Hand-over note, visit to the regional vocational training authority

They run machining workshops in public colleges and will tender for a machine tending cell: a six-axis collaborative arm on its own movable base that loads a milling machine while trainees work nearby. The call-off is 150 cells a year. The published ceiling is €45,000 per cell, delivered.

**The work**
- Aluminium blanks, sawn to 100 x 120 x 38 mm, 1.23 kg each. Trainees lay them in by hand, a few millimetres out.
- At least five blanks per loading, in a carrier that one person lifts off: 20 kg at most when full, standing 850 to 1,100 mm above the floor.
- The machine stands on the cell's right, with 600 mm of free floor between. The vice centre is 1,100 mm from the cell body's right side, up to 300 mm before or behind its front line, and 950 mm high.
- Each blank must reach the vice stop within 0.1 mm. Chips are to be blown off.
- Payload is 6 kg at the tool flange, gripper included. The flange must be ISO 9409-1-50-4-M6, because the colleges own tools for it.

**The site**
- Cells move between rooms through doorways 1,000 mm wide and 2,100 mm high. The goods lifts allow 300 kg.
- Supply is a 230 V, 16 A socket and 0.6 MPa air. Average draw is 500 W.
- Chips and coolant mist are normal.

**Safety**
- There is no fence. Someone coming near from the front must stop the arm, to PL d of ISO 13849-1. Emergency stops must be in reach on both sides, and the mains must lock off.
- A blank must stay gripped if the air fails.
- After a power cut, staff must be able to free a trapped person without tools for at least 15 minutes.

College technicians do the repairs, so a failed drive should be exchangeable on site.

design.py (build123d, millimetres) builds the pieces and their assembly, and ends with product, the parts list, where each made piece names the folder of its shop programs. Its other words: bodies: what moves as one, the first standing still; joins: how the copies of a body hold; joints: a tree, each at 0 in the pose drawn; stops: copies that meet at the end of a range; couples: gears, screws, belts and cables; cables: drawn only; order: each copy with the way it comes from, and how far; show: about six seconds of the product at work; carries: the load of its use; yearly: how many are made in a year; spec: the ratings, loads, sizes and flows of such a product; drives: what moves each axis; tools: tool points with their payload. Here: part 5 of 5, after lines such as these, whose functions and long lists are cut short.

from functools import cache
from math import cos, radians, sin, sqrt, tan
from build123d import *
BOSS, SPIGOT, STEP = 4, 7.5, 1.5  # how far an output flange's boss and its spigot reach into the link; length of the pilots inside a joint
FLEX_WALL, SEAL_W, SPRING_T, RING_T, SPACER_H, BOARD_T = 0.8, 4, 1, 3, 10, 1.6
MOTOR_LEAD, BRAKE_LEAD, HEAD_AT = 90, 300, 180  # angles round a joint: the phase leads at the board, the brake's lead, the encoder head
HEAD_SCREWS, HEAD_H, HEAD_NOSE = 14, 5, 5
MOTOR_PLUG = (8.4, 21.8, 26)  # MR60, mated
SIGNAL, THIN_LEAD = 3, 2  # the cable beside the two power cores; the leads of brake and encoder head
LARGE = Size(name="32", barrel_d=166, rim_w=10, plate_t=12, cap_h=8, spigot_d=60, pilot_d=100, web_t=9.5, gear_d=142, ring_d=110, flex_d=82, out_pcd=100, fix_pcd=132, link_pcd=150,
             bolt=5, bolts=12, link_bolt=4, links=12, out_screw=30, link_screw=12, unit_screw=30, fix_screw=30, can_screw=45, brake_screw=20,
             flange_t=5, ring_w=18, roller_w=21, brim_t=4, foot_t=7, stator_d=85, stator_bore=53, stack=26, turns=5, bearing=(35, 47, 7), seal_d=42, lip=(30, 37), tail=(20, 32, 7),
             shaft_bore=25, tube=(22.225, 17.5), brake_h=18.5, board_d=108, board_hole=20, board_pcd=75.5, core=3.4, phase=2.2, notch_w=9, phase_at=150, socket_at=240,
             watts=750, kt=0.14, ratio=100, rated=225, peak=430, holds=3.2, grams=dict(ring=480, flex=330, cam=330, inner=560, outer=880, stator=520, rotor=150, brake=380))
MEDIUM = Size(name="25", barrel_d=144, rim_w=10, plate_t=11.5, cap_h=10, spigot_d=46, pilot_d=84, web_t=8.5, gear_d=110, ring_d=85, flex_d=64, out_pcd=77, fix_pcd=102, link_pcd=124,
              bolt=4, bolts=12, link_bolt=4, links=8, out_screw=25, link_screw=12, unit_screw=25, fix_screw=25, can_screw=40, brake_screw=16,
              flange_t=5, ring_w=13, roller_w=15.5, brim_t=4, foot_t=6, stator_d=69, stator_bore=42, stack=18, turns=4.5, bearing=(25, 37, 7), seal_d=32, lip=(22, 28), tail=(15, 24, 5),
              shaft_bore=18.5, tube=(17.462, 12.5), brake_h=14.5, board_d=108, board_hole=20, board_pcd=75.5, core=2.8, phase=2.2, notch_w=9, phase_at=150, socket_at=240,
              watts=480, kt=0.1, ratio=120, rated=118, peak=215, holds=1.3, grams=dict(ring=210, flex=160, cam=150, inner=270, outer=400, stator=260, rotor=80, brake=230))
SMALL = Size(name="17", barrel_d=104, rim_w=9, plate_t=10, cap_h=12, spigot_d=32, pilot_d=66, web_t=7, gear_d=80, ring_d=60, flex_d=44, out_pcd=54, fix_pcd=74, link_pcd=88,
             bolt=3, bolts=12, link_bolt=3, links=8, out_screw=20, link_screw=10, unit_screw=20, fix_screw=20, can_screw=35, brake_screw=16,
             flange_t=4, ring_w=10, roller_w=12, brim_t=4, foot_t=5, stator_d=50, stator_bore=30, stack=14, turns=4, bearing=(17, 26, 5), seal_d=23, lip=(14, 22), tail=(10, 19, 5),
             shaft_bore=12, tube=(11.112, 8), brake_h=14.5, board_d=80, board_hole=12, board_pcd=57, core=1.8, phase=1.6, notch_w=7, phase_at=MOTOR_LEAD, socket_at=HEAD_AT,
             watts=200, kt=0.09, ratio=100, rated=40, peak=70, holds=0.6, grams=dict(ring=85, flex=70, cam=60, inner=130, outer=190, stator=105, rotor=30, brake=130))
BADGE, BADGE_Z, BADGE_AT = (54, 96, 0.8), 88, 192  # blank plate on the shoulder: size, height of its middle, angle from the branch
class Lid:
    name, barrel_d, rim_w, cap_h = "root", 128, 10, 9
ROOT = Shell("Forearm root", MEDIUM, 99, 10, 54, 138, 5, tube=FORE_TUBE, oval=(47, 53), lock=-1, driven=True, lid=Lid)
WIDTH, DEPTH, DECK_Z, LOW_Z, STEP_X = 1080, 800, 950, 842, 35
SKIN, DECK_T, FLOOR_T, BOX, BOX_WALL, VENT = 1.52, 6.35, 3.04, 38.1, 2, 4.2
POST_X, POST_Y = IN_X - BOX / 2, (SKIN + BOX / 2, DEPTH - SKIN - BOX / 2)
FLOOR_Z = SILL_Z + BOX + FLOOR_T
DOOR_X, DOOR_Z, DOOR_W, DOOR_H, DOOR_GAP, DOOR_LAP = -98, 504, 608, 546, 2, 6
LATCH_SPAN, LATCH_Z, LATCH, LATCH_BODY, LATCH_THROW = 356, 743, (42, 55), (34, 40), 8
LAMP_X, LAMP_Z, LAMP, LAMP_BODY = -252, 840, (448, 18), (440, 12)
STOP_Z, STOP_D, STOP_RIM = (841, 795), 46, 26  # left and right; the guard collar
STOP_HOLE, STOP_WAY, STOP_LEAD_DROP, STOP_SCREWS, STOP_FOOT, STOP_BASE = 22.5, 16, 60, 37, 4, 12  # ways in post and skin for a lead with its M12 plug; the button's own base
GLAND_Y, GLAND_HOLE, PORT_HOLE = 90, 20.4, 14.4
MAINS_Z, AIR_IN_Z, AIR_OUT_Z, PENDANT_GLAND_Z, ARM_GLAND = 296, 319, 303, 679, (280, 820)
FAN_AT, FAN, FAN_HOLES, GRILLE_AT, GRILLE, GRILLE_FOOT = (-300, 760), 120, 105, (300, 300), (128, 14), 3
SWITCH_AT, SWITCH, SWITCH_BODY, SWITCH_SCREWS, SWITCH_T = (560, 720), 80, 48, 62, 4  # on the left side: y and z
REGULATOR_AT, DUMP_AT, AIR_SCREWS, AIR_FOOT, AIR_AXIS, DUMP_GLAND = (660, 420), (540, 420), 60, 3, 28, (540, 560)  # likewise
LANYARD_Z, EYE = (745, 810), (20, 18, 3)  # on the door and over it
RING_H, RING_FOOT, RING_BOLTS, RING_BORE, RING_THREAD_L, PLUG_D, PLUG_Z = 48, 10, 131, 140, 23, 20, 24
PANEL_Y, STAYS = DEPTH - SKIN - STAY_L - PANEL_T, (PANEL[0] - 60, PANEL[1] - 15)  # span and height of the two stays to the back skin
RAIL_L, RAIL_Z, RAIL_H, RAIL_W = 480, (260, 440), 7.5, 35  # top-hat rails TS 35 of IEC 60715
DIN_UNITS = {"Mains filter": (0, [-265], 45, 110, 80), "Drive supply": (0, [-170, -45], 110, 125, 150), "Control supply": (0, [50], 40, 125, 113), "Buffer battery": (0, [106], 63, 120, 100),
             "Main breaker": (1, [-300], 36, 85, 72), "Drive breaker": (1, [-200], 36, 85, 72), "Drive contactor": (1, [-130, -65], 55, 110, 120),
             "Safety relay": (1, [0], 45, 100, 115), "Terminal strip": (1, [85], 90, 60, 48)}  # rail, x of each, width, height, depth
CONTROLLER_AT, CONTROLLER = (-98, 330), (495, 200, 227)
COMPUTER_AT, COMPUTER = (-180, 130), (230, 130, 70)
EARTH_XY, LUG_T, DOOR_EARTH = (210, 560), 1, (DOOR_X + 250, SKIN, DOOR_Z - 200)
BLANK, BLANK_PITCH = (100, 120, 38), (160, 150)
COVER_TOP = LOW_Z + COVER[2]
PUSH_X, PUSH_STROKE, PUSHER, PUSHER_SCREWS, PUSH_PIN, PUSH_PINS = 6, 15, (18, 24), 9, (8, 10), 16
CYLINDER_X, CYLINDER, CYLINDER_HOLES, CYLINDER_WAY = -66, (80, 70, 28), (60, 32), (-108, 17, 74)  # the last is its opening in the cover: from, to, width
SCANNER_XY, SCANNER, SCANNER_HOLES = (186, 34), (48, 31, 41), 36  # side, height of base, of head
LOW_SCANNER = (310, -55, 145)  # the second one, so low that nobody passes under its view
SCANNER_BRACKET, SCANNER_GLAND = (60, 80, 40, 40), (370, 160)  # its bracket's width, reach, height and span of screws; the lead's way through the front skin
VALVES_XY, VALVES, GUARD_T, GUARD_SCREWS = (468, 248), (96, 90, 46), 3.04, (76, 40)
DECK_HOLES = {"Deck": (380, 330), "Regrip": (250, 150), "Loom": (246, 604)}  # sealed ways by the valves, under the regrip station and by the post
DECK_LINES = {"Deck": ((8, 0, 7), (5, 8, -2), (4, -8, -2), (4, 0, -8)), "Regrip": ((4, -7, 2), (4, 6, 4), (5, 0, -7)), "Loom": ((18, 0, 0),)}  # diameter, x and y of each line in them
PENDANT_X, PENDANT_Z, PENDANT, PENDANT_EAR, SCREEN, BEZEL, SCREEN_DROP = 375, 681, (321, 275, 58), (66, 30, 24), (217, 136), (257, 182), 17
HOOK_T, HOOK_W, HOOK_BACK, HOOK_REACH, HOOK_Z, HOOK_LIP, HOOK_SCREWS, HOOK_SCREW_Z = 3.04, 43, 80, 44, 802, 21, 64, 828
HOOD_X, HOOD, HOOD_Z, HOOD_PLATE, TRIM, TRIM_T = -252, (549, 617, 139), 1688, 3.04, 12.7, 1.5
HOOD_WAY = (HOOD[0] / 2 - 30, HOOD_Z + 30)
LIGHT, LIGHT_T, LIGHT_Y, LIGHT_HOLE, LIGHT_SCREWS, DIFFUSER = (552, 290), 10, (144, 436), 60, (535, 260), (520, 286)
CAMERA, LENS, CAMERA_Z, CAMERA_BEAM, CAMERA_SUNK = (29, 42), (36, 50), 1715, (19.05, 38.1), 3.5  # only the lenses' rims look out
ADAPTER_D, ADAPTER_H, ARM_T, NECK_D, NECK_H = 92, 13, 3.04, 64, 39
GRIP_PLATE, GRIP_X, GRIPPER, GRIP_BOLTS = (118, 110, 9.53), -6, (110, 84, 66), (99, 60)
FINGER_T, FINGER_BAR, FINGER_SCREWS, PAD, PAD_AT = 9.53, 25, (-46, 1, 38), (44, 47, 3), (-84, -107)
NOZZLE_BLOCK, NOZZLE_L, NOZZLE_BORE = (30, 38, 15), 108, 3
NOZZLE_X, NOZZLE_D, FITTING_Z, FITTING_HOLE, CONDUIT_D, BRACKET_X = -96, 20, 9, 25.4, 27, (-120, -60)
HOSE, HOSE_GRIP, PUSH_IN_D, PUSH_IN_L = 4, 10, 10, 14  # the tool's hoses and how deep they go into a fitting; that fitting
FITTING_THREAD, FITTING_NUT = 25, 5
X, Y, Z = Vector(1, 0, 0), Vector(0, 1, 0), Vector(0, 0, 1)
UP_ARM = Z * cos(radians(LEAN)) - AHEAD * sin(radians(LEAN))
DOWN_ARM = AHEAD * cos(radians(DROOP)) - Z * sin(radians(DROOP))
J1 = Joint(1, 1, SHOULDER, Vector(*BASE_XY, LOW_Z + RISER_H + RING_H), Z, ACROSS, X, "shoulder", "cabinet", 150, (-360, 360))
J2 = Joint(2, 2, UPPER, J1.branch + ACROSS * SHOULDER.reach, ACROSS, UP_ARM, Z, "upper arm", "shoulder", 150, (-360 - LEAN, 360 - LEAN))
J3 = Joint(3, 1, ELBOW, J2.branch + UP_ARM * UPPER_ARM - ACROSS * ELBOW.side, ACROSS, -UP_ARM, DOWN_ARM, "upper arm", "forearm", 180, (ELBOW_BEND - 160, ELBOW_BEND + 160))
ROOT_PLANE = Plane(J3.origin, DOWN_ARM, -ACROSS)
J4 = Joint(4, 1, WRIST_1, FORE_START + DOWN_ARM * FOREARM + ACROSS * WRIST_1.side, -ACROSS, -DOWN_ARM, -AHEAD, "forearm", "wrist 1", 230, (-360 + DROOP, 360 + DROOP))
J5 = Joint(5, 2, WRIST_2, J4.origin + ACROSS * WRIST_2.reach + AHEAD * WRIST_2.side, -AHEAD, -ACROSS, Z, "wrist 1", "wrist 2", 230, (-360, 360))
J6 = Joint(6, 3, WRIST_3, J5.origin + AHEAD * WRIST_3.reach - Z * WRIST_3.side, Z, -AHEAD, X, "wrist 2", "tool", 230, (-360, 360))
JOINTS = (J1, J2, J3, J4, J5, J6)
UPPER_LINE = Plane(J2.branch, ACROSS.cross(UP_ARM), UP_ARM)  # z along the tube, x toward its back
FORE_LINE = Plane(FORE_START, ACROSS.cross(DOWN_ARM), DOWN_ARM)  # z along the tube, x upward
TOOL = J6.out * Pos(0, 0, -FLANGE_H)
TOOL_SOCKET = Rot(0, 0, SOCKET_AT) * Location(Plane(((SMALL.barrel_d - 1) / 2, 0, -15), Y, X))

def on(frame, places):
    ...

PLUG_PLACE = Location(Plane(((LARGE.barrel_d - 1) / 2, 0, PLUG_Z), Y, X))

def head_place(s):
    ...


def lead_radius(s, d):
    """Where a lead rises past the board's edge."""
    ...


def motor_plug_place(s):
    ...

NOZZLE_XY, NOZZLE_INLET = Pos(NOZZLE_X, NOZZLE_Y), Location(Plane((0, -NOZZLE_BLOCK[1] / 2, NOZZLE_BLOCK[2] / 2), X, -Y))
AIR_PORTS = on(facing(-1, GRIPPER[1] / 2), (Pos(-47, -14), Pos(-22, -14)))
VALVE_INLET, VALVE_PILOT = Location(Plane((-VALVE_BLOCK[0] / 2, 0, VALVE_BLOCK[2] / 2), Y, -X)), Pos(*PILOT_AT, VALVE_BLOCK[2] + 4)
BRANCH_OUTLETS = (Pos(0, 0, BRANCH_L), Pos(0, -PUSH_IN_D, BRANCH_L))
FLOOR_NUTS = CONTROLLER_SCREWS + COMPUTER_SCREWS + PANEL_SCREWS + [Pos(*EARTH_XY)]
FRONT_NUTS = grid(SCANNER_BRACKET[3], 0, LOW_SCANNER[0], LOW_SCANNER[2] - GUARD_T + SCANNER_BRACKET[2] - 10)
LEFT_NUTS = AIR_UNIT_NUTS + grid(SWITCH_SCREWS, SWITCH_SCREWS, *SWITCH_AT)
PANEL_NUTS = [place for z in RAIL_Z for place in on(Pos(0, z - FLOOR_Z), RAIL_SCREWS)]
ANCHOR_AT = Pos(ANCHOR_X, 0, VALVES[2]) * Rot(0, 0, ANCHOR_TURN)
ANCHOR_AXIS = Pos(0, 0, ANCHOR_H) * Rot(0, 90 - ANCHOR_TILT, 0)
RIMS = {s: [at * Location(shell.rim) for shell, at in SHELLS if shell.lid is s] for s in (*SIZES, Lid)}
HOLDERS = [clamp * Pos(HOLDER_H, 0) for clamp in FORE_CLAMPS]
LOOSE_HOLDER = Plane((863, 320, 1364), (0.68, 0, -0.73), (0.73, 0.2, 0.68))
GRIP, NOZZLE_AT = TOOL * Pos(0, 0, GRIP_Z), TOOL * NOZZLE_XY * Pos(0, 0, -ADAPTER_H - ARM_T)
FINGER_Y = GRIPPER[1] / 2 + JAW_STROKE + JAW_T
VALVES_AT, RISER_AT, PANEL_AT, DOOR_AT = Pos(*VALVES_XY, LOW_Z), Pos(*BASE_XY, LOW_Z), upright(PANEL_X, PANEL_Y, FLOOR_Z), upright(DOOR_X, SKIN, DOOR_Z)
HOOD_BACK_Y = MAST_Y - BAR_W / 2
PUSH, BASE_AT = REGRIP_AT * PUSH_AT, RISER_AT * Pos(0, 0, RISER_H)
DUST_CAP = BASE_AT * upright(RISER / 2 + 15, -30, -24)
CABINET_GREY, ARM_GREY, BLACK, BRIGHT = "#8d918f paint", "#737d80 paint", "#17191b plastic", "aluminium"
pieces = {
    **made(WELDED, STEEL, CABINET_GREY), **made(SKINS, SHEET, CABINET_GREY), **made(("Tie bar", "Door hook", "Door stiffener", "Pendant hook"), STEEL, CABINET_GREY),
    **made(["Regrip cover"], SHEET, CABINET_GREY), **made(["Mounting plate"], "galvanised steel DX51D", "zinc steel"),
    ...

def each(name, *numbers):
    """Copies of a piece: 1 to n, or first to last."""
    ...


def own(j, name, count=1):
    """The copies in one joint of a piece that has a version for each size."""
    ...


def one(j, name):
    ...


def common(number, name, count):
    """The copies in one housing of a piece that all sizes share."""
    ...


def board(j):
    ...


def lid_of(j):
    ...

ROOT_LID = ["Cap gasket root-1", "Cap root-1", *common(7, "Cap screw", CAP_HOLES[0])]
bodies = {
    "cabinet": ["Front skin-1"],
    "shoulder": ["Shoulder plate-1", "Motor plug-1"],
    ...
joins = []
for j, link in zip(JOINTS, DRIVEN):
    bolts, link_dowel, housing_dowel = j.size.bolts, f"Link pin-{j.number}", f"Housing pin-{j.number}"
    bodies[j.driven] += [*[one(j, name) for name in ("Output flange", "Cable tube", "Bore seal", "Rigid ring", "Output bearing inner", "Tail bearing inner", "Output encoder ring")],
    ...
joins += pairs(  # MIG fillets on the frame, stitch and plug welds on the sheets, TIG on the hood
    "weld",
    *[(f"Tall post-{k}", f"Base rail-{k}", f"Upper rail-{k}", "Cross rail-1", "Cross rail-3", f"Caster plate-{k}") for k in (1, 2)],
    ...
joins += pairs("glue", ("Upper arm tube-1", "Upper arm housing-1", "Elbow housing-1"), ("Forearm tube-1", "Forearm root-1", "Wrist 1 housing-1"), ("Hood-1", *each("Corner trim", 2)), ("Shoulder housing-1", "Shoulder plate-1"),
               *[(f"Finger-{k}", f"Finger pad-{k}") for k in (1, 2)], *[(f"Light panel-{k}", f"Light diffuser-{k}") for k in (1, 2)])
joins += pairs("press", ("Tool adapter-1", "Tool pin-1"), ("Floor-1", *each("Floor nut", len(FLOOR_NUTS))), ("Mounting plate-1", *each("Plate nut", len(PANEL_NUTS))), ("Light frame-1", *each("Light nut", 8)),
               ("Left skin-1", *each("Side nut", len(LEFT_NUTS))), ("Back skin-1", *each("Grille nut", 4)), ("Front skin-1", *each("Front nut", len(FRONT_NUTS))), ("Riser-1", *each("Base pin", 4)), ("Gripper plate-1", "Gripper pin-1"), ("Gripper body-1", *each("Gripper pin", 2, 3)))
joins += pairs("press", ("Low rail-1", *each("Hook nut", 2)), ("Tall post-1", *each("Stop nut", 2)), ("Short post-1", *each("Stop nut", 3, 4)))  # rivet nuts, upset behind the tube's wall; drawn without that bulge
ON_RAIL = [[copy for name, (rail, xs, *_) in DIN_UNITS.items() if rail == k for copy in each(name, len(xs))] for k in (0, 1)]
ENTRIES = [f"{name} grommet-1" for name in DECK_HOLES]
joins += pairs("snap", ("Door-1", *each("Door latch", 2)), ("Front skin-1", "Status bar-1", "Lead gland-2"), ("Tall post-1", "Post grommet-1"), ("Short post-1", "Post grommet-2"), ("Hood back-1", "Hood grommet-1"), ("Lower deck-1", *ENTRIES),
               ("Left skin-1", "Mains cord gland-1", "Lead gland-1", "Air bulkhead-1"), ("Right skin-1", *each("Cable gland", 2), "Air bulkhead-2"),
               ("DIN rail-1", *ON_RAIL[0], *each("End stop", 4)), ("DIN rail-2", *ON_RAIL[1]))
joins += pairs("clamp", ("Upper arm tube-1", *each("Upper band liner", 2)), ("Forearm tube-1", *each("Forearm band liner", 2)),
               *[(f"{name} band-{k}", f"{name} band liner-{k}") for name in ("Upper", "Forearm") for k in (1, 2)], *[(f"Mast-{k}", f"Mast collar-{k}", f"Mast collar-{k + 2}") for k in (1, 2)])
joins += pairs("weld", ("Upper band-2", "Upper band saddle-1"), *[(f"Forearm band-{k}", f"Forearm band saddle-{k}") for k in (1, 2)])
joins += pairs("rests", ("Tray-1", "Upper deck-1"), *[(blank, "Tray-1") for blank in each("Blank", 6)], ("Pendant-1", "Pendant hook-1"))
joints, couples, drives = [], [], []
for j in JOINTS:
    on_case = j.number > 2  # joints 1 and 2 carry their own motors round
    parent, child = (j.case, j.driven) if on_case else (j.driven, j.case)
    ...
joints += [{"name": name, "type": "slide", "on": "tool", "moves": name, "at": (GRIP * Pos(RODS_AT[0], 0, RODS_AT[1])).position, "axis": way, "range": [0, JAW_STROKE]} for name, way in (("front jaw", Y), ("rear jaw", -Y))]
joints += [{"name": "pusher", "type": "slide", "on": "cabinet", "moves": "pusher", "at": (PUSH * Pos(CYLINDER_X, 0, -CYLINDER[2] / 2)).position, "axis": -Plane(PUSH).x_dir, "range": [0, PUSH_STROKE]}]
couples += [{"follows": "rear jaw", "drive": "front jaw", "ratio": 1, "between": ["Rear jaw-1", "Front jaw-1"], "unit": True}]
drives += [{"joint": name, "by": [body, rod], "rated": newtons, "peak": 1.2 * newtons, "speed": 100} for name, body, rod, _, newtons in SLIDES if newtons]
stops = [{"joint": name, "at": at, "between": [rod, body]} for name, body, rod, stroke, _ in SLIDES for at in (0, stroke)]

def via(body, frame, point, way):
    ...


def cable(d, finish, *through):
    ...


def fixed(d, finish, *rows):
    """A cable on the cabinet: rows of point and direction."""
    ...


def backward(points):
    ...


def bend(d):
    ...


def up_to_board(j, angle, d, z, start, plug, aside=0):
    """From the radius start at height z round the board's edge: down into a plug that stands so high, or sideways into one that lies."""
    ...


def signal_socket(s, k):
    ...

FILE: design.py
def signal_bow(j, start, end):
    """The signal cable's way over the board, up at one point and down at another."""
    way, r = (end - start).normalized(), 3 * SIGNAL
    return [via(j.case, j.at, *row) for row in ((start, Z), (start + (way + Z) * r, way), (end + (Z - way) * r, way), (end, -Z))]


def down_the_tube(j, d, aside=0):
    """From a plug beside the board's middle hole to the output flange."""
    s, r, end = j.size, bend(d), via(j.driven, j.at, (0, aside, -SPIGOT), (0, 0, -1))
    if d == SIGNAL:
        socket = signal_socket(s, 1)
        return signal_bow(j, socket, Vector(0, aside, socket.Z)) + [end]
    top = s.z_board + BOARD_T + BULLET_H
    rows = [(-2 * r, top, 0, 1), (-r, top + r, 1, 0), (0, top, 0, -1)] if s is SMALL else [(-s.board_d / 5, s.z_board - 5 + r, 1, 0), (0, s.z_board - 5, 0, -1)]
    return [via(j.case, j.at, (x, aside, z), (dx, 0, dz)) for x, z, dx, dz in rows] + [end]


def from_branch(j, d, aside, offset=0):
    run = up_to_board(j, 0, d, j.shell.side + offset, j.shell.reach - (0 if j.shell.tube else SPIGOT + 1), XT30_H if j.size is SMALL else LYING, aside)
    socket = signal_socket(j.size, 0)
    return run[:4] + signal_bow(j, Vector(lead_radius(j.size, d), aside, socket.Z), socket) if d == SIGNAL else run


def phase_lead(j, aside):
    """In one run to a wrist's board, or in two, to and from Motor plug. The first goes a sixth of the way round the motor, so its half of the plug can lie on the brake housing while the web passes."""
    s = j.size
    z, start, side, r = s.z_can - 4.5, s.stator_d / 2 - 2.5, lead_radius(s, s.phase), bend(s.phase)
    run = up_to_board(j, MOTOR_LEAD, s.phase, z, start, VH_H if s is SMALL else 0, aside)
    if s is SMALL:
        return [run]
    out, arc = j.at * Rot(0, 0, s.phase_at), side + s.phase + aside
    foot, top = (via(j.case, j.at * motor_plug_place(s), (0, aside, h), (0, 0, 1)) for h in (0, MOTOR_PLUG[2]))
    first = [via(j.case, out, (x, aside, z), (1, 0, 0)) for x in (start, side - r)] + [via(j.case, out, (arc, -r - s.phase, z), (0, -1, 0)), via(j.case, j.at * Rot(0, 0, MOTOR_LEAD + 18), (arc, 0, z), (0, -1, 0)), foot]
    return [first, [top] + run[3:]]


def encoder_socket(s):
    """On top of the board, under the cap."""
    return Rot(0, 0, s.socket_at) * Pos((s.board_d + THIN_LEAD + 1) / 2 - 2 * bend(THIN_LEAD), 0)


def encoder_lead(j):
    """From the head's side out under the board, above the motor's screws, and round its edge. It is held upright while the board goes in, and then plugged from above."""
    s, r = j.size, bend(THIN_LEAD)
    z, top = s.z_top + (HEAD_H / 2 if s.socket_at == HEAD_AT else SPACER_H / 2), s.z_board + BOARD_T + GH_H
    point, way = ((4, 0, HEAD_H / 2), (1, 0, 0)) if s.socket_at == HEAD_AT else ((0, HEAD_SCREWS / 2 + 3, HEAD_H / 2), (0, 1, 0))
    rows = [(r, z, 1, 0), (2 * r, z + r, 0, 1), (2 * r, top, 0, 1), (r, top + r, -1, 0), (0, top, 0, -1), (0, top - GH_H / 2, 0, -1)]
    return [via(j.case, j.at * head_place(s), point, way)] + [via(j.case, j.at * encoder_socket(s), (x, 0, h), (dx, 0, dz)) for x, h, dx, dz in rows]


def harness(core, route):
    """The two power cores, with the signal cable between them."""
    pitch = (core + SIGNAL) / 2 + 0.1
    return [cable(d, finish, *route(d, k * pitch)) for d, finish, k in ((core, "red plastic", -1), (SIGNAL, "grey plastic", 0), (core, RUBBER, 1))]


RUBBER = "black rubber"
LYING, BULLET_H, XT30_H, VH_H, GH_H = None, 12, 20, 16.5, 7.3  # heights of mated plugs
XT60_MOUTH = 37  # radius at which the large board's outer socket opens
cables = [
    *harness(LARGE.core, lambda d, y: down_the_tube(J1, d, y) + [via("cabinet", BASE_AT, (x, -y, PLUG_Z), (1, 0, 0)) for x in (20, (LARGE.barrel_d - 1) / 2 - 12)]),
    *harness(LARGE.core, lambda d, y: down_the_tube(J2, d, y) + from_branch(J1, d, -y)[1:]),
    *harness(MEDIUM.core, lambda d, y: backward(from_branch(J2, d, y, 14)) + from_branch(J3, d, -y, 14)),
    *harness(MEDIUM.core, lambda d, y: [*down_the_tube(J3, d, y), via("forearm", ROOT_PLANE, (0, -y, ROOT.side - 26), (0, 0, 1)), via("forearm", ROOT_PLANE, (26, -y, ROOT.side), (1, 0, 0)),
                                        via("forearm", ROOT_PLANE, (ROOT.reach, -y, ROOT.side), (1, 0, 0)), *from_branch(J4, d, y)]),
    *harness(SMALL.core, lambda d, y: down_the_tube(J4, d, y) + from_branch(J5, d, -y)[1:]),
    *harness(SMALL.core, lambda d, y: down_the_tube(J5, d, y) + from_branch(J6, d, -y)[1:]),
    *[cable(d, finish, *down_the_tube(J6, d, y), *[via("tool", J6.out * TOOL_SOCKET, (-y, 0, z), (0, 0, 1)) for z in (-39, -8)]) for d, finish, y in ((SIGNAL, "grey plastic", -1), (SMALL.core, RUBBER, 1.5))],
]
for j in JOINTS:
    s = j.size
    cables += [cable(s.phase, "blue plastic", *run) for k in (-1, 0, 1) for run in phase_lead(j, k * s.phase)]
    cables += [cable(THIN_LEAD, "white plastic", *up_to_board(j, BRAKE_LEAD, THIN_LEAD, s.z_brake + 3, s.brake_d / 2, GH_H)), cable(THIN_LEAD, "grey plastic", *encoder_lead(j))]

FITTING_TOP, FITTING_OUT = FITTING_Z + ARM_T + 42, FITTING_Z - FITTING_NUT


def from_conduit(x, y):
    """A line's way down through the conduit's fitting; it bends only below the mouth."""
    return [via("tool", TOOL, (NOZZLE_X + x, y, z), (0, 0, -1)) for z in (FITTING_TOP - 22, FITTING_OUT)]


def into(port):
    """A hose's end in a push-in port."""
    return [via("tool", port, (0, 0, z), (0, 0, -1)) for z in (0, -HOSE_GRIP)]


OPENING_PORTS, CLOSING_PORT, PILOT_PORT = on(GRIP * AIR_PORTS[1], BRANCH_OUTLETS), GRIP * AIR_PORTS[0] * VALVE_INLET, GRIP * AIR_PORTS[0] * VALVE_PILOT
cables += [
    cable(CONDUIT_D, BLACK, *[via("cabinet", VALVES_AT * ANCHOR_AT * ANCHOR_AXIS, (0, 0, z), (0, 0, 1)) for z in (-14, 7)], via("cabinet", Plane.XY, (556, 312, 886), (1, 0.35, -0.8)), via("cabinet", Plane.XY, (686, 330, 769), (1, 0, 0)),
          via("cabinet", Plane.XY, (772, 330, 860), (0, 0, 1)), via("cabinet", Plane.XY, (735, 305, 1060), (-0.1, -0.1, 1)), via("upper arm", Plane.XY, (745, 290, 1221), (0.3, 0, 1)), via("forearm", LOOSE_HOLDER, (0, 0, 0), (0, 0, 1)),
          via("forearm", Plane.XY, (984, 350, 1511), (0, 0, 1)), via("forearm", Plane.XY, (905, 312, 1622), (-0.85, -0.45, 0.25)),
          *[via("forearm", holder, (0, 0, 0), (0, 0, 1)) for holder in HOLDERS], via("wrist 1", Plane.XY, (335, 35, 1530), (-1, 0.1, 0.1)), via("wrist 2", Plane.XY, (190, 58, 1559), (-1, 0, 0)),
          via("tool", TOOL, (NOZZLE_X - 4, 0, 125), (0, 0, -1)), via("tool", TOOL, (NOZZLE_X, 0, FITTING_TOP - 22), (0, 0, -1))),
    cable(HOSE, RUBBER, *from_conduit(3, -4), via("tool", TOOL, (NOZZLE_X + 4, -22, -14), (0.1, -1, 0)), via("tool", TOOL, (-50, -58, -8), (1, -0.2, 0)), via("tool", TOOL, (14, -72, -28), (0.6, -0.2, -1)),
          via("tool", GRIP, (-2, -84, -10), (-1, -0.1, -0.4)), *into(OPENING_PORTS[0])),
    cable(HOSE, RUBBER, *backward(into(OPENING_PORTS[1])), via("tool", GRIP, (-38.5, -78, -21.5), (-1, 0, 0.15)), *into(PILOT_PORT)),
    cable(HOSE, "white plastic", *from_conduit(-3, -4), via("tool", TOOL, (-92, -32, -32), (0.3, -0.7, -1)), via("tool", GRIP, (-80, -49, 6), (0.1, 0, -1)), *into(CLOSING_PORT)),
    cable(HOSE, "blue plastic", *from_conduit(0, 4.5), *into(NOZZLE_AT * NOZZLE_INLET * Pos(0, 0, PUSH_IN_L))),
    cable(3, "grey plastic", *from_conduit(-5, 2), via("tool", TOOL, (-90, 12, -42), (0.35, 0.3, -1)), via("tool", GRIP, (GRIP_X - GRIPPER[0] / 2, 22, -12), (1, 0, 0))),
]
CONTROLLER_TOP, COMPUTER_TOP, UNDER = FLOOR_Z + CONTROLLER[2], FLOOR_Z + COMPUTER[2], LOW_Z - 90


def din_top(name, dx=0, down=True, k=0):
    """A terminal on top of a unit on a rail, as the end or the start of a cable."""
    rail, xs, _, h, _ = DIN_UNITS[name]
    return xs[k] + dx, PANEL_Y - 25, RAIL_Z[rail] + h / 2, 0, 0, -1 if down else 1


def din_foot(name, dx=0, up=True, k=0):
    x, y, z, *_ = din_top(name, dx, k=k)
    return x, y, z - DIN_UNITS[name][3], 0, 0, 1 if up else -1


def jumper(d, finish, a, b, dx=0, k=(0, 0), forward=10):
    start, end = din_top(a, 8 + dx, False, k[0]), din_top(b, dx - 8, k=k[1])
    rise = min(0.4 * abs(end[0] - start[0]) + 15, 45)
    return fixed(d, finish, start, ((start[0] + end[0]) / 2, start[1] - forward, max(start[2], end[2]) + rise, end[0] - start[0], 0, 0), end)


def to_controller(x):
    return x, CONTROLLER_AT[1], CONTROLLER_TOP, 0, 0, -1


def through_deck(name, k, down=True):
    """The two ends of a line's way through its grommet."""
    (x, y), (_, dx, dy), way = DECK_HOLES[name], DECK_LINES[name][k], -1 if down else 1
    return [(x + dx, y + dy, z, 0, 0, way) for z in (LOW_Z + 4, LOW_Z - DECK_T - 4)[::-way]]


def air_port(at, side):
    return -WIDTH / 2 - AIR_AXIS, at[0] + 21 * side, at[1], 0, -1, 0


def cylinder_port(x):
    return *(PUSH * Pos(CYLINDER_X + x, 0, -CYLINDER[2])).position, 0, 0, -1

HOOD_LOOM = (HOOD_X + HOOD_WAY[0], HOOD_BACK_Y - 40, HOOD_WAY[1], 0, 1, 0)
AIR_TEE, SWITCH_X, ISLAND_X = (-500, GLAND_Y, AIR_IN_Z, 1, 0, 0), 56 - WIDTH / 2, VALVES_XY[0] - VALVES[0] / 2
cables += [
    fixed(14, RUBBER, (*(BASE_AT * PLUG_PLACE * Pos(0, -24, 56)).position, 0, 0, -1), (832, 205, 890, -0.1, 1, -0.9), (760, *ARM_GLAND, -1, 0, 0), (575, *ARM_GLAND, -1, 0, 0), (490, *ARM_GLAND, -1, 0, 0), (400, 280, 740, -0.6, 0, -1), (220, 280, 560, -0.6, 0.2, -1), to_controller(120)),
    fixed(6, "grey plastic", (*(BASE_AT * PLUG_PLACE * Pos(0, -12, 38)).position, 0, 0, -1), (828, 166, 915, 0.2, 0.6, -1)),
    fixed(1.5, RUBBER, (*(BASE_AT * PLUG_PLACE * Pos(-13, 0, 4)).position, 0.6, -0.6, -0.5), (*(DUST_CAP * Pos(0, 14, 7)).position, 0, 0, -1)),
    fixed(14, RUBBER, (PENDANT_X + 113, -29, 518, 0, 0, -1), (513, -32, 365, 0.05, 0, -1), (526, -32, 281, 0.35, 0, -1), (575, -25, 150, 0.2, 0, -1), (520, -50, 60, -1, 0, 0), (468, -42, 165, 0.3, 0, 1), (545, -52, 300, 0.45, 0.3, 1), (600, 40, 450, 0.25, 0.3, 1),
          (629, GLAND_Y, 590, 0, 0, 1), (566, GLAND_Y, PENDANT_GLAND_Z, -1, 0, 0), (480, GLAND_Y, PENDANT_GLAND_Z, -1, 0, 0), (200, 230, 520, -0.6, 0.3, -1), to_controller(80)),
    fixed(10, RUBBER, (-620, 420, 5, 0, -1, 0), (-566, 200, 90, 0, -0.5, 1), (-600, GLAND_Y + 40, 250, 0, 0, 1), (-564, GLAND_Y + 40, MAINS_Z, 1, 0, 0), (-500, GLAND_Y + 40, MAINS_Z, 1, 0, 0), (-400, 450, 620, 0, 1, 1), (SWITCH_X, SWITCH_AT[0] - 10, SWITCH_AT[1], -1, 0, 0)),
    fixed(7, "grey plastic", (SWITCH_X, SWITCH_AT[0] + 10, SWITCH_AT[1], 1, 0, 0), din_top("Main breaker", -8)),
    fixed(10, "red plastic", (-620, 900, 5, 0, -1, 0), (-568, 780, 200, 0, 0, 1), air_port(REGULATOR_AT, 1)),
    fixed(10, "red plastic", air_port(REGULATOR_AT, -1), air_port(DUMP_AT, 1)),
    fixed(10, "red plastic", air_port(DUMP_AT, -1), (-560, 340, 150, 0, -0.6, -1), (-556, GLAND_Y + 20, 120, -0.3, -0.6, 1), (-630, GLAND_Y, 252, 0, 0, 1), (-564, GLAND_Y, AIR_IN_Z, 1, 0, 0), AIR_TEE),
    fixed(5, "yellow plastic", (-WIDTH / 2 - 52, DUMP_AT[0], DUMP_AT[1] + 75, 0, 0, 1), (-WIDTH / 2 - 26, *DUMP_GLAND, 1, 0, 0), (-500, *DUMP_GLAND, 1, 0, 0), (-120, 590, 600, 1, 0, 0), din_top("Safety relay", -14)),
    fixed(8, "blue plastic", AIR_TEE, (480, GLAND_Y, AIR_OUT_Z, 1, 0, 0), (566, GLAND_Y, AIR_OUT_Z, 1, 0, 0), (632, GLAND_Y, 285, 0, 0, -1), (590, GLAND_Y, 200, -0.3, 0, -1), (600, 200, 4, 0, 1, 0)),
    fixed(8, "blue plastic", AIR_TEE, (0, 200, 560, 1, 0.3, 0.4), *through_deck("Deck", 0, False), (DECK_HOLES["Deck"][0], DECK_HOLES["Deck"][1] + 7, LOW_Z + 45, 0, 0, 1), (ISLAND_X - 28, VALVES_XY[1] + 25, LOW_Z + 54, 0, -0.3, -1)),
    fixed(14, RUBBER, (436, 281, LOW_Z + VALVES[2], 0.5, 0, 1), (485, 300, 923, 1, 0.6, 0), (570, 400, 820, 0.1, 0.3, -1), (562, 490, 745, 0, 1, -0.3), (562, 720, 660, 0, 0.5, -1), (560, 780, 7, 0, 1, -0.2)),
    fixed(5, RUBBER, (ISLAND_X, VALVES_XY[1] + 35, LOW_Z + 30, -1, 0, 0), (DECK_HOLES["Deck"][0] + 8, VALVES_XY[1] + 57, LOW_Z + 30, 0, 1, 0), *through_deck("Deck", 1), (300, 330, 620, -1, 0, -1), to_controller(40)),
    fixed(4, "blue plastic", cylinder_port(-15), *through_deck("Regrip", 0), (330, 250, UNDER, 1, 1, 0), *through_deck("Deck", 2, False), (380, 280, LOW_Z + 85, 0.2, -1, 0), (ISLAND_X - 28, VALVES_XY[1] - 20, LOW_Z + 54, 0, 0, -1)),
    fixed(4, "blue plastic", cylinder_port(15), *through_deck("Regrip", 1), (338, 245, UNDER, 1, 1, 0), *through_deck("Deck", 3, False), (DECK_HOLES["Deck"][0] - 12, VALVES_XY[1] + 30, LOW_Z + 22, 0, -1, 0), (ISLAND_X, VALVES_XY[1] + 2, LOW_Z + 14, 1, 0, 0)),
    fixed(5, RUBBER, (*SCANNER_XY, COVER_TOP, 0, 0, -1), (*SCANNER_XY, COVER_TOP - 20, 0, 0, -1), *through_deck("Regrip", 2), (150, 400, 640, -0.4, 1, -0.2), din_top("Safety relay", 6)),
    fixed(5, RUBBER, (LOW_SCANNER[0] + SCANNER[0] / 2, LOW_SCANNER[1], SCANNER_GLAND[1], 1, 0, 0), (SCANNER_GLAND[0], -26, SCANNER_GLAND[1], 0, 1, 0), (SCANNER_GLAND[0], 40, SCANNER_GLAND[1], 0, 1, 0),
          (380, 440, 400, 0, 0, 1), (200, 480, 600, -1, 1, 0), din_top("Safety relay", 6)),
    fixed(18, "dark grey plastic", HOOD_LOOM, (HOOD_X + HOOD_WAY[0], HOOD_BACK_Y + 30, HOOD_WAY[1], 0, 1, 0), (49, 724, 1674, 1, 0, -0.6), (105, 695, 1638, 1, -0.8, -0.7), (172, 625, 1540, 0, 0, -1), (172, 625, 1200, 0, 0, -1),
          (DECK_HOLES["Loom"][0] - 25, DECK_HOLES["Loom"][1], 1050, 0.5, 0, -1), (*DECK_HOLES["Loom"], LOW_Z + 60, 0, 0, -1), *through_deck("Loom", 0), (230, 250, 330, -0.2, -1, -0.4), (COMPUTER_AT[0] + COMPUTER[0] / 2, COMPUTER_AT[1], COMPUTER_TOP - 25, -1, 0, 0)),
    *[fixed(5, RUBBER, (HOOD_X, y, CAMERA_Z + CAMERA[1], 0, 0, 1), (HOOD_X + 40, y, CAMERA_Z + 75, 1, 0, 0), HOOD_LOOM) for y in LIGHT_Y],
    *[fixed(4, RUBBER, (HOOD_X + 200, y, HOOD_Z - HOOD_PLATE, 0, 0, 1), HOOD_LOOM) for y in LIGHT_Y],
    *[fixed(5, "yellow plastic", (k * WIDTH / 2, POST_Y[0], z, -k, 0, 0), (k * POST_X, POST_Y[0], z - STOP_LEAD_DROP / 2, 0, 0, -1), (k * (POST_X - BOX / 2), POST_Y[0], z - STOP_LEAD_DROP, -k, 0, 0), (k * 380, 120, 660, -k, 1, -0.5), din_top("Safety relay", k * 3 - 3)) for k, z in zip((-1, 1), STOP_Z)],
    fixed(4, RUBBER, (LAMP_X, 14, LAMP_Z, 0, 1, 0), to_controller(-200)),
    fixed(4, RUBBER, (FAN_AT[0] + 55, DEPTH - 40, FAN_AT[1], 0, -1, 0), din_top("Terminal strip", 30)),
    fixed(7, "grey plastic", din_foot("Main breaker", up=False), din_top("Mains filter", -8)),
    *[jumper(7, "grey plastic", "Mains filter", name, k=(0, k), forward=far) for name, k, far in (("Drive supply", 0, 10), ("Drive supply", 1, 60), ("Control supply", 0, 120))],
    fixed(7, "red plastic", din_top("Drive supply", -40, False), din_foot("Drive breaker", -8)), jumper(7, "red plastic", "Drive supply", "Drive supply", 30, (0, 1)),
    jumper(7, "red plastic", "Drive breaker", "Drive contactor"), jumper(7, "red plastic", "Drive contactor", "Drive contactor", k=(0, 1)),
    *[jumper(4, "yellow plastic", "Drive contactor", "Safety relay", 10, (k, 0)) for k in (0, 1)], jumper(4, "blue plastic", "Safety relay", "Terminal strip", 6),
    fixed(5, "blue plastic", din_top("Control supply", 8, False), din_foot("Terminal strip", -27)),
    fixed(5, "blue plastic", din_foot("Terminal strip", -8, False), din_top("Buffer battery", -22)), fixed(5, "blue plastic", din_top("Buffer battery", -10, False), din_foot("Terminal strip", 3)),
    *[fixed(d, finish, (DIN_UNITS[name][1][-1], PANEL_Y - DIN_UNITS[name][4] - 2, RAIL_Z[1], 0, -1, 0), to_controller(DIN_UNITS[name][1][-1])) for d, finish, name in ((7, "red plastic", "Drive contactor"), (5, "blue plastic", "Terminal strip"), (4, "yellow plastic", "Safety relay"))],
    fixed(6, "grey plastic", (COMPUTER_AT[0], COMPUTER_AT[1], COMPUTER_TOP, 0, 0, 1), (COMPUTER_AT[0], CONTROLLER_AT[1] - CONTROLLER[1] / 2, CONTROLLER_TOP - 60, 0, 1, 0)),
    fixed(4, "green plastic", (-400, 450, 620, 0, 1, 1), (-150, 560, 650, 1, 0, 0), din_top("Terminal strip", 40)),
    fixed(4, "green plastic", (DOOR_EARTH[0], DOOR_EARTH[1] + 12, DOOR_EARTH[2], 0, 1, 0), (300, 120, FLOOR_Z + 20, 0.3, 1, 0), (280, 480, 300, -0.5, 1, 1), din_foot("Terminal strip", 35)),
    fixed(4, "green plastic", din_foot("Terminal strip", 15, False), (EARTH_XY[0] + 50, EARTH_XY[1], FLOOR_Z + 40, 0, 0, -1), (EARTH_XY[0] + 18, EARTH_XY[1], FLOOR_Z + LUG_T + 2.8, -1, 0, 0)),
    # A steel lanyard with a snap hook catches the unlatched door at about 8 degrees.
    fixed(2, "stainless steel", (DOOR_X, SKIN + EYE[1] / 2, LANYARD_Z[1], 0, 0, -1), (DOOR_X, 45, sum(LANYARD_Z) / 2, 0, 0, -1), (DOOR_X, SKIN + EYE[1] / 2, LANYARD_Z[0], 0, 0, -1)),
]


# ================================================================ order of assembly
def put(what, way=None, travel=40, **more):
    step = {"put": [what] if isinstance(what, str) else list(what), **more}
    return {**step, "from": list(way), "travel": travel} if way is not None else step


def group(name, *steps):
    return {"group": name, "steps": list(steps)}


def moved(what, *path):
    return put(what, path=[list(move) for move in path])


def way_of(place):
    return Plane(place).z_dir


def joint_steps(j):
    """A joint is built, greased and run in as a closed module. It is then screwed to the link that it drives, and its housing goes over it:
    the motor's and the brake's leads lie along the module, in the notches of the web, with their plugs and the encoder's lead on top of the brake housing."""
    s, z, n = j.size, j.z, j.name
    front, rear = zip(own(j, "Shaft bearing inner", 2), own(j, "Shaft bearing outer", 2))
    far = s.z_top + 30
    module = group(
        f"{n} module",
        put(one(j, "Motor housing")), put(f"Housing pin-{j.number}", z, 15), put(one(j, "Shaft seal"), -z, 10), put(one(j, "Stator"), z, 60), put(one(j, "Wave spring"), z, 70),
        group(f"{n} shaft", put(one(j, "Motor shaft")), put(one(j, "Rotor"), z, 80), put(front, -z, 50)), put(f"@{n} shaft", z, 100),
        put(one(j, "End shield"), z, 40), put(rear, z, 40), put(one(j, "Snap ring"), z, 30),
        put([one(j, "Brake"), one(j, "Brake disc")], z, 30), put(own(j, "Brake screw", 3), z, 30), put(one(j, "Motor encoder ring"), z, 10),
        group(f"{n} tail", put(one(j, "Brake housing")), put([one(j, "Tail bearing inner"), one(j, "Tail bearing outer")], -z, 40)), put(f"@{n} tail", z, 40), put(own(j, "Motor screw", 3), z, 50),
        put(one(j, "Wave generator"), -z, 30), put([one(j, name) for name in ("Flexspline", "Rigid ring", "Output bearing inner", "Output bearing outer")], -z, 60), put(own(j, "Reducer screw", 3), -z, 50),
        group(f"{n} flange", put(one(j, "Output flange")), put(one(j, "Bore seal"), z, 10), put(one(j, "Cable tube"), z, 20)), put(f"@{n} flange", -z, far), put(own(j, "Output screw", s.bolts), -z, 45),
        put(one(j, "Output encoder ring"), z, 10), put(one(j, "Encoder head"), z, 15), put(common(j.number, "Head screw", 2), z, 15), put(common(j.number, "Board spacer", 3), z, 10))
    return [
        put(f"Link pin-{j.number}", z, 15), module, put(f"@{n} module", z, 20), put(own(j, "Link screw", s.links), z, far),
        group(f"{n} housing", put(f"{j.shell.name}-1"), put(one(j, "Gap seal"), -z, 10)), put(f"@{n} housing", z, far), put(own(j, "Housing screw", s.bolts), z, j.shell.length),
        *([put(f"Motor plug-{j.number}", z, 100)] if j.number < 4 else []), put(board(j), z, 80), put(common(j.number, "Board screw", 3), z, 70)]


def lid_steps(parts, rim):
    return [put(parts[0], way_of(rim), 15), put(parts[1], way_of(rim), 15), put(parts[2:], way_of(rim), 15)]


def band_steps(name, k, way, *more):
    return [put([f"{name} band liner-{k}", f"{name} band-{k}", *more], way, 380)]


DOOR_WAY = ((0, 0, 130), (0, -800, 0))
order = [
    put("Base rail-1"), put("Tall post-1", -X), put("Short post-1", X), put(each("Cross rail", 2), Y), put("Tall post-2", Y), put("Short post-2", Y), put("Base rail-2", Y),
    group("floor", put("Floor-1"), put(each("Floor nut", len(FLOOR_NUTS)), -Z)), put("@floor", Z, 850), put("Cross rail-3", -X, 60), put("Cross rail-6", X, 60),
    put(each("Upper rail", 2), X), put(each("Low rail", 2), Z), put("Step post-1", -Y, 60), put(each("Cross rail", 4, 5), X, 80), put("Step post-2", Y, 60), put(each("Outrigger", 2), Z, 60),
    put(each("Caster plate", 4), -Z), put("Lower deck-1", Z), put("Upper deck-1", Z), put("Step skin-1", X),
    group("left", put("Left skin-1"), put(each("Side nut", len(LEFT_NUTS)), X)), put("@left", -X), put("Right skin-1", X, 260),
    group("front", put("Front skin-1"), put(each("Front nut", len(FRONT_NUTS)), Y), put(["Door frame-1", "Lanyard eye-2"], Y)), put("@front", -Y), group("back", put("Back skin-1"), put(each("Grille nut", 4), -Y)), put("@back", Y),
    put("Tie bar-1", Z), put(each("Tie screw", 2), -Y, 70), put(each("Tie screw", 3, 4), Y, 70), put(each("Caster", 4), -Z, 20),
    group("switchgear", put("Mounting plate-1"), put(each("Plate nut", len(PANEL_NUTS)), Y), put(each("Stay", 2), Y), put(each("Stay screw", 2), -Y), put(each("DIN rail", 2), -Y), put(each("Rail screw", 8), -Y),
          put(ON_RAIL[0] + ON_RAIL[1], -Y), put(each("End stop", 4), -Y, 160)),
    moved("@switchgear", *DOOR_WAY), put(each("Floor screw", 2), Z, 15), put(each("Stay screw", 3, 4), Y, 15), moved("Controller-1", *DOOR_WAY), moved("Vision computer-1", *DOOR_WAY), moved(each("Floor screw", 3, 8), (0, 0, 260), DOOR_WAY[1]),
    moved("Fan-1", (0, -40, 0), (0, -500, -100), (0, -300, 0)), put(each("Filter grille", 2), Y), put(each("Fan screw", 8), Y, 25),
    put(ENTRIES, Z), put(["Status bar-1", "Lead gland-2"], -Y), put(["Mains cord gland-1", "Lead gland-1", "Air bulkhead-1"], -X), put([*each("Cable gland", 2), "Air bulkhead-2"], X),
    *[step for k, way in ((1, -X), (2, X)) for step in (put(common(k, "Stop nut", 2), way), put([f"Stop button-{k}", f"Stop knob-{k}"], way), put(common(k, "Stop screw", 2), way, 50))],
    put(["Main switch-1", "Main switch handle-1"], -X, 70), put(each("Switch screw", 4), -X), put(["Filter regulator-1", "Dump valve-1"], -X), put(each("Regulator screw", 4), -X, 70),
    moved("Post grommet-1", (20, 0, 0), (200, 60, -200), DOOR_WAY[1]), moved("Post grommet-2", (-20, 0, 0), (-400, 60, -200), DOOR_WAY[1]),
    *[moved(f"Earth {name}-1", (0, 0, 300), (-100, 0, 0), DOOR_WAY[1]) for name in ("lock washer", "lug", "screw")],
    put("Arm plate-1", Z), put(each("Plate bolt", 4), Z), group("riser", put("Riser-1"), put(each("Base pin", 2), -Z), put(each("Base pin", 3, 4), Z)), put("@riser", Z),
    put(each("Riser bolt", 4), Z, 160), put("Base ring-1", Z), put(each("Base washer", 4), Z), put(each("Base bolt", 4), Z), put(["Base plug-1", "Dust cap-1"], X),
    *joint_steps(J1), *joint_steps(J2), put("Upper arm tube-1", UP_ARM), put("Tube screw-1", UPPER_LINE.x_dir), *band_steps("Upper", 1, UP_ARM), *band_steps("Upper", 2, UP_ARM, "Upper band saddle-1"),
    group("forearm and wrist", put("Tool flange-1"), put("Tool socket-1", way_of(J6.out * TOOL_SOCKET)), *joint_steps(J6), *joint_steps(J5), *joint_steps(J4),
          put("Forearm tube-1", -DOWN_ARM), put("Tube screw-3", FORE_LINE.x_dir), *[step for k in (2, 1) for step in band_steps("Forearm", k, -DOWN_ARM, f"Forearm band saddle-{k}", f"Conduit holder-{k}")],
          put("Forearm root-1", -DOWN_ARM), put("Tube screw-4", FORE_LINE.x_dir), *joint_steps(J3)),
    put("@forearm and wrist", UP_ARM), put("Tube screw-2", UPPER_LINE.x_dir),
    *[step for j in JOINTS for step in lid_steps(lid_of(j), j.at * Location(j.shell.rim))], *lid_steps(ROOT_LID, RIMS[Lid][0]), put("Shoulder plate-1", Plane(J1.at * Rot(0, 0, BADGE_AT)).x_dir),
    group("adapter", put("Tool adapter-1"), put("Tool pin-1", Z),
          group("bracket", put("Conduit bracket-1"), put("Conduit fitting-1", Z), put("Fitting nut-1", -Z, 10)), put("@bracket", -Z, 100),
          group("nozzle", put("Nozzle arm-1"), put("Nozzle-1", Z, 100), put(each("Nozzle screw", 2), -Z), put("Nozzle fitting-1", -Y, 15)), put("@nozzle", -Z, 60), put(each("Bracket screw", 4), -Z, 60)),
    put("@adapter", -Z, 70), put(each("Tool screw", 4), -Z, 70),
    group("plate", put("Gripper plate-1"), put("Gripper pin-1", Z)), put("@plate", -Z), put(each("Gripper plate screw", 4), -Z),
    group("gripper", put(["Gripper body-1", "Front jaw-1", "Rear jaw-1"]), put(each("Gripper pin", 2, 3), Z)), put("@gripper", -Z), put(each("Gripper screw", 4), -Z, 80), put(["Flow valve-1", "Air fitting-1"], -Y),
    *[step for k, way in ((1, -Y), (2, Y)) for step in (group(f"finger {k}", put(f"Finger-{k}"), put(f"Finger pad-{k}", -way)), put(f"@finger {k}", way), put(common(k, "Finger screw", 3), way))],
    put("Conduit clip-1", LOOSE_HOLDER.z_dir),
    put(["Valve island-1", *each("Valve elbow", 2)], Z), put(each("Valve screw", 2), Z, 60), put("Conduit anchor-1", Z), put(each("Anchor screw", 2), Z),
    put("Front guard-1", -Y), put("Rear guard-1", Y), put(each("Guard screw", 2), -Y), put(each("Guard screw", 3, 4), Y),
    put(each("Cleat", 2), Z), put(each("Cleat screw", 4), Z),
    group("regrip", put("Regrip cover-1"), put("Regrip base-1", Z), put("Regrip nest-1", Z), put(each("Regrip screw", 4), -Z), put(each("Datum block", 4), Z), put(each("Datum screw", 8), Z),
          put(["Centring cylinder-1", "Centring rod-1"], -Z, 160), put(each("Cylinder screw", 2), -Z, 50), put("Pusher-1", Z), put(each("Pusher screw", 2), Z), put(each("Pusher pin", 2), Z),
          put(["Scanner base-1", "Scanner head-1", "Scanner lamp-1"], Z), put(each("Scanner screw", 2), -Z)),
    put("@regrip", Z, 30), put(each("Cover screw", 3), -Y), put(each("Cover screw", 4, 6), Y),
    put("Scanner bracket-1", -Y), put(each("Scanner bracket screw", 2), -Y), put(["Scanner base-2", "Scanner head-2", "Scanner lamp-2"], Z), put(each("Scanner screw", 3, 4), -Z),
    put("Pedestal-1", Z), moved(each("Pedestal screw", 4), (0, 0, -120), (-100, 0, 0), DOOR_WAY[1]), put(each("Mast socket", 2), Z), put(each("Deck screw", 4) + each("Hub screw", 4), Z), put(each("Mast", 2), Z, 90), put(each("Mast set screw", 2), Y),
    group("low bar", put("Cross bar-1"), put(each("Mast collar", 2), Z), put(each("Hub screw", 5, 12), Z)), put("@low bar", Z, 220), put(each("Collar screw", 2), Y),
    group("high bar", put("Cross bar-2"), put(each("Mast collar", 3, 4), -Z), put(each("Hub screw", 13, 20), -Z)), put("@high bar", Z, 120), put(each("Collar screw", 3, 4), Y),
    put("Top bar-1", Z), put(each("Top bar screw", 2), Z),
    group("hood", put("Hood-1"), put("Camera beam-1", Y, 630), put("Hood back-1", Y),
          group("light frame", put("Light frame-1"), put(each("Light nut", 8), Z)), put("@light frame", -Z), put(each("Corner trim", 2), -Y), put(each("Camera", 2), -Z, 100), put(each("Camera screw", 4), X, 25)),
    put("@hood", -Y), put("Hood grommet-1", Y, 20), put(each("Hood screw", 6), -Y, 20), *[put([f"Light panel-{k}", f"Light diffuser-{k}"], -Z) for k in (1, 2)], put(each("Light screw", 8), -Z),
    put(each("Tray pin", 2), Z), group("tray", put("Tray-1"), put(each("Tray handle", 4), Z), put(each("Handle screw", 8), -Z)), put("@tray", Z), put(each("Blank", 6), Z),
    group("door", put("Door-1"), put([*each("Door hook", 2), "Door stiffener-1", "Earth tab-1", "Lanyard eye-1"], Y, 50)), put("@door", path=[[0, -0.3, 10], [0, -60, 0]], turn={"at": [DOOR_X, SKIN, DOOR_Z - DOOR_H / 2], "axis": [1, 0, 0], "angle": 3}),
    put(each("Door latch", 2), path=[[0, 0, -LATCH_THROW], [0, -40, 0]], turn={"at": [DOOR_X, 0, LATCH_Z + LATCH[1] / 2], "axis": [1, 0, 0], "angle": -30}),
    put(each("Hook nut", 2), -Y), put("Pendant hook-1", -Y), put(each("Hook screw", 2), -Y),
    moved([f"Pendant{name}-1" for name in ("", " screen", " stop button", " red lamp", " selector", " green lamp")], (0, 0, HOOK_LIP - 1), (0, -70, 0)),
]


def pose(seconds, *angles, **more):
    return {"move": {**{j.name: angle for j, angle in zip(JOINTS, angles)}, **more}, "seconds": seconds}


def jaws(at, **more):
    return {"move": {"front jaw": at, **more}, "seconds": 0.2}


OVER_TRAY, AT_TRAY = (-16.8, -27.3, 17, -10.3, 0, 16.8), (-16.8, -35.5, 11, -24.5, 0, 16.8)
OVER_NEST, AT_MACHINE = (-7.3, 15.8, -12.2, 3.6, 0, 7.3), (101, -63, 29, -84, -40, 60)
SET_DOWN, AT_NEST = (-7.3, 12.7, -18, -5.3, 0, 7.3), (-7.7, 12.5, -17.9, -5.4, 0, 7.7)  # 2 mm clear of the datums, and against them
GRIP_TRAVEL, PUSH_TRAVEL = FINGER_Y - PAD[2] - BLANK[1] / 2, PUSH_X + PUSH_PINS / 2 - PUSH_PIN[0] / sqrt(2)
show = [{"light": True, "seconds": 0.2}, pose(0.8, *OVER_TRAY), pose(0.4, *AT_TRAY), jaws(GRIP_TRAVEL), pose(0.4, *OVER_TRAY), pose(0.7, *OVER_NEST), pose(0.3, *SET_DOWN), jaws(0),
        pose(0.2, *AT_NEST, pusher=PUSH_TRAVEL), jaws(GRIP_TRAVEL, pusher=0), pose(0.3, *OVER_NEST), pose(1.4, *AT_MACHINE), jaws(0), pose(1.4, 0, 0, 0, 0, 0, 0)]

product = {
    "name": "Machine tending cell with a six-axis collaborative arm",
    "yearly": 150,
    "pieces": pieces, "bodies": bodies, "joins": joins, "joints": joints, "couples": couples, "drives": drives, "stops": stops, "cables": cables, "order": order, "show": show,
    "tools": [{"on": "Tool flange-1", "at": TOOL.position, "payload_kg": 6}],
    "carries": [{"on": ["Tray-1"], "newtons": 360}],
    "spec": {"grams": 260000, "size": [None, None, 1889], "volts": 230, "watts": 500, "mates": [["Tool flange-1", "PCD 50"]],
             "flows": [{"of": "air", "bar": 6, "in": (NOZZLE_AT * NOZZLE_INLET * Pos(0, 0, PUSH_IN_L - 2)).position, "out": (NOZZLE_AT * Pos(0, 0, NOZZLE_BLOCK[2] - NOZZLE_L + 2)).position, "bore": 2.5}]},
}
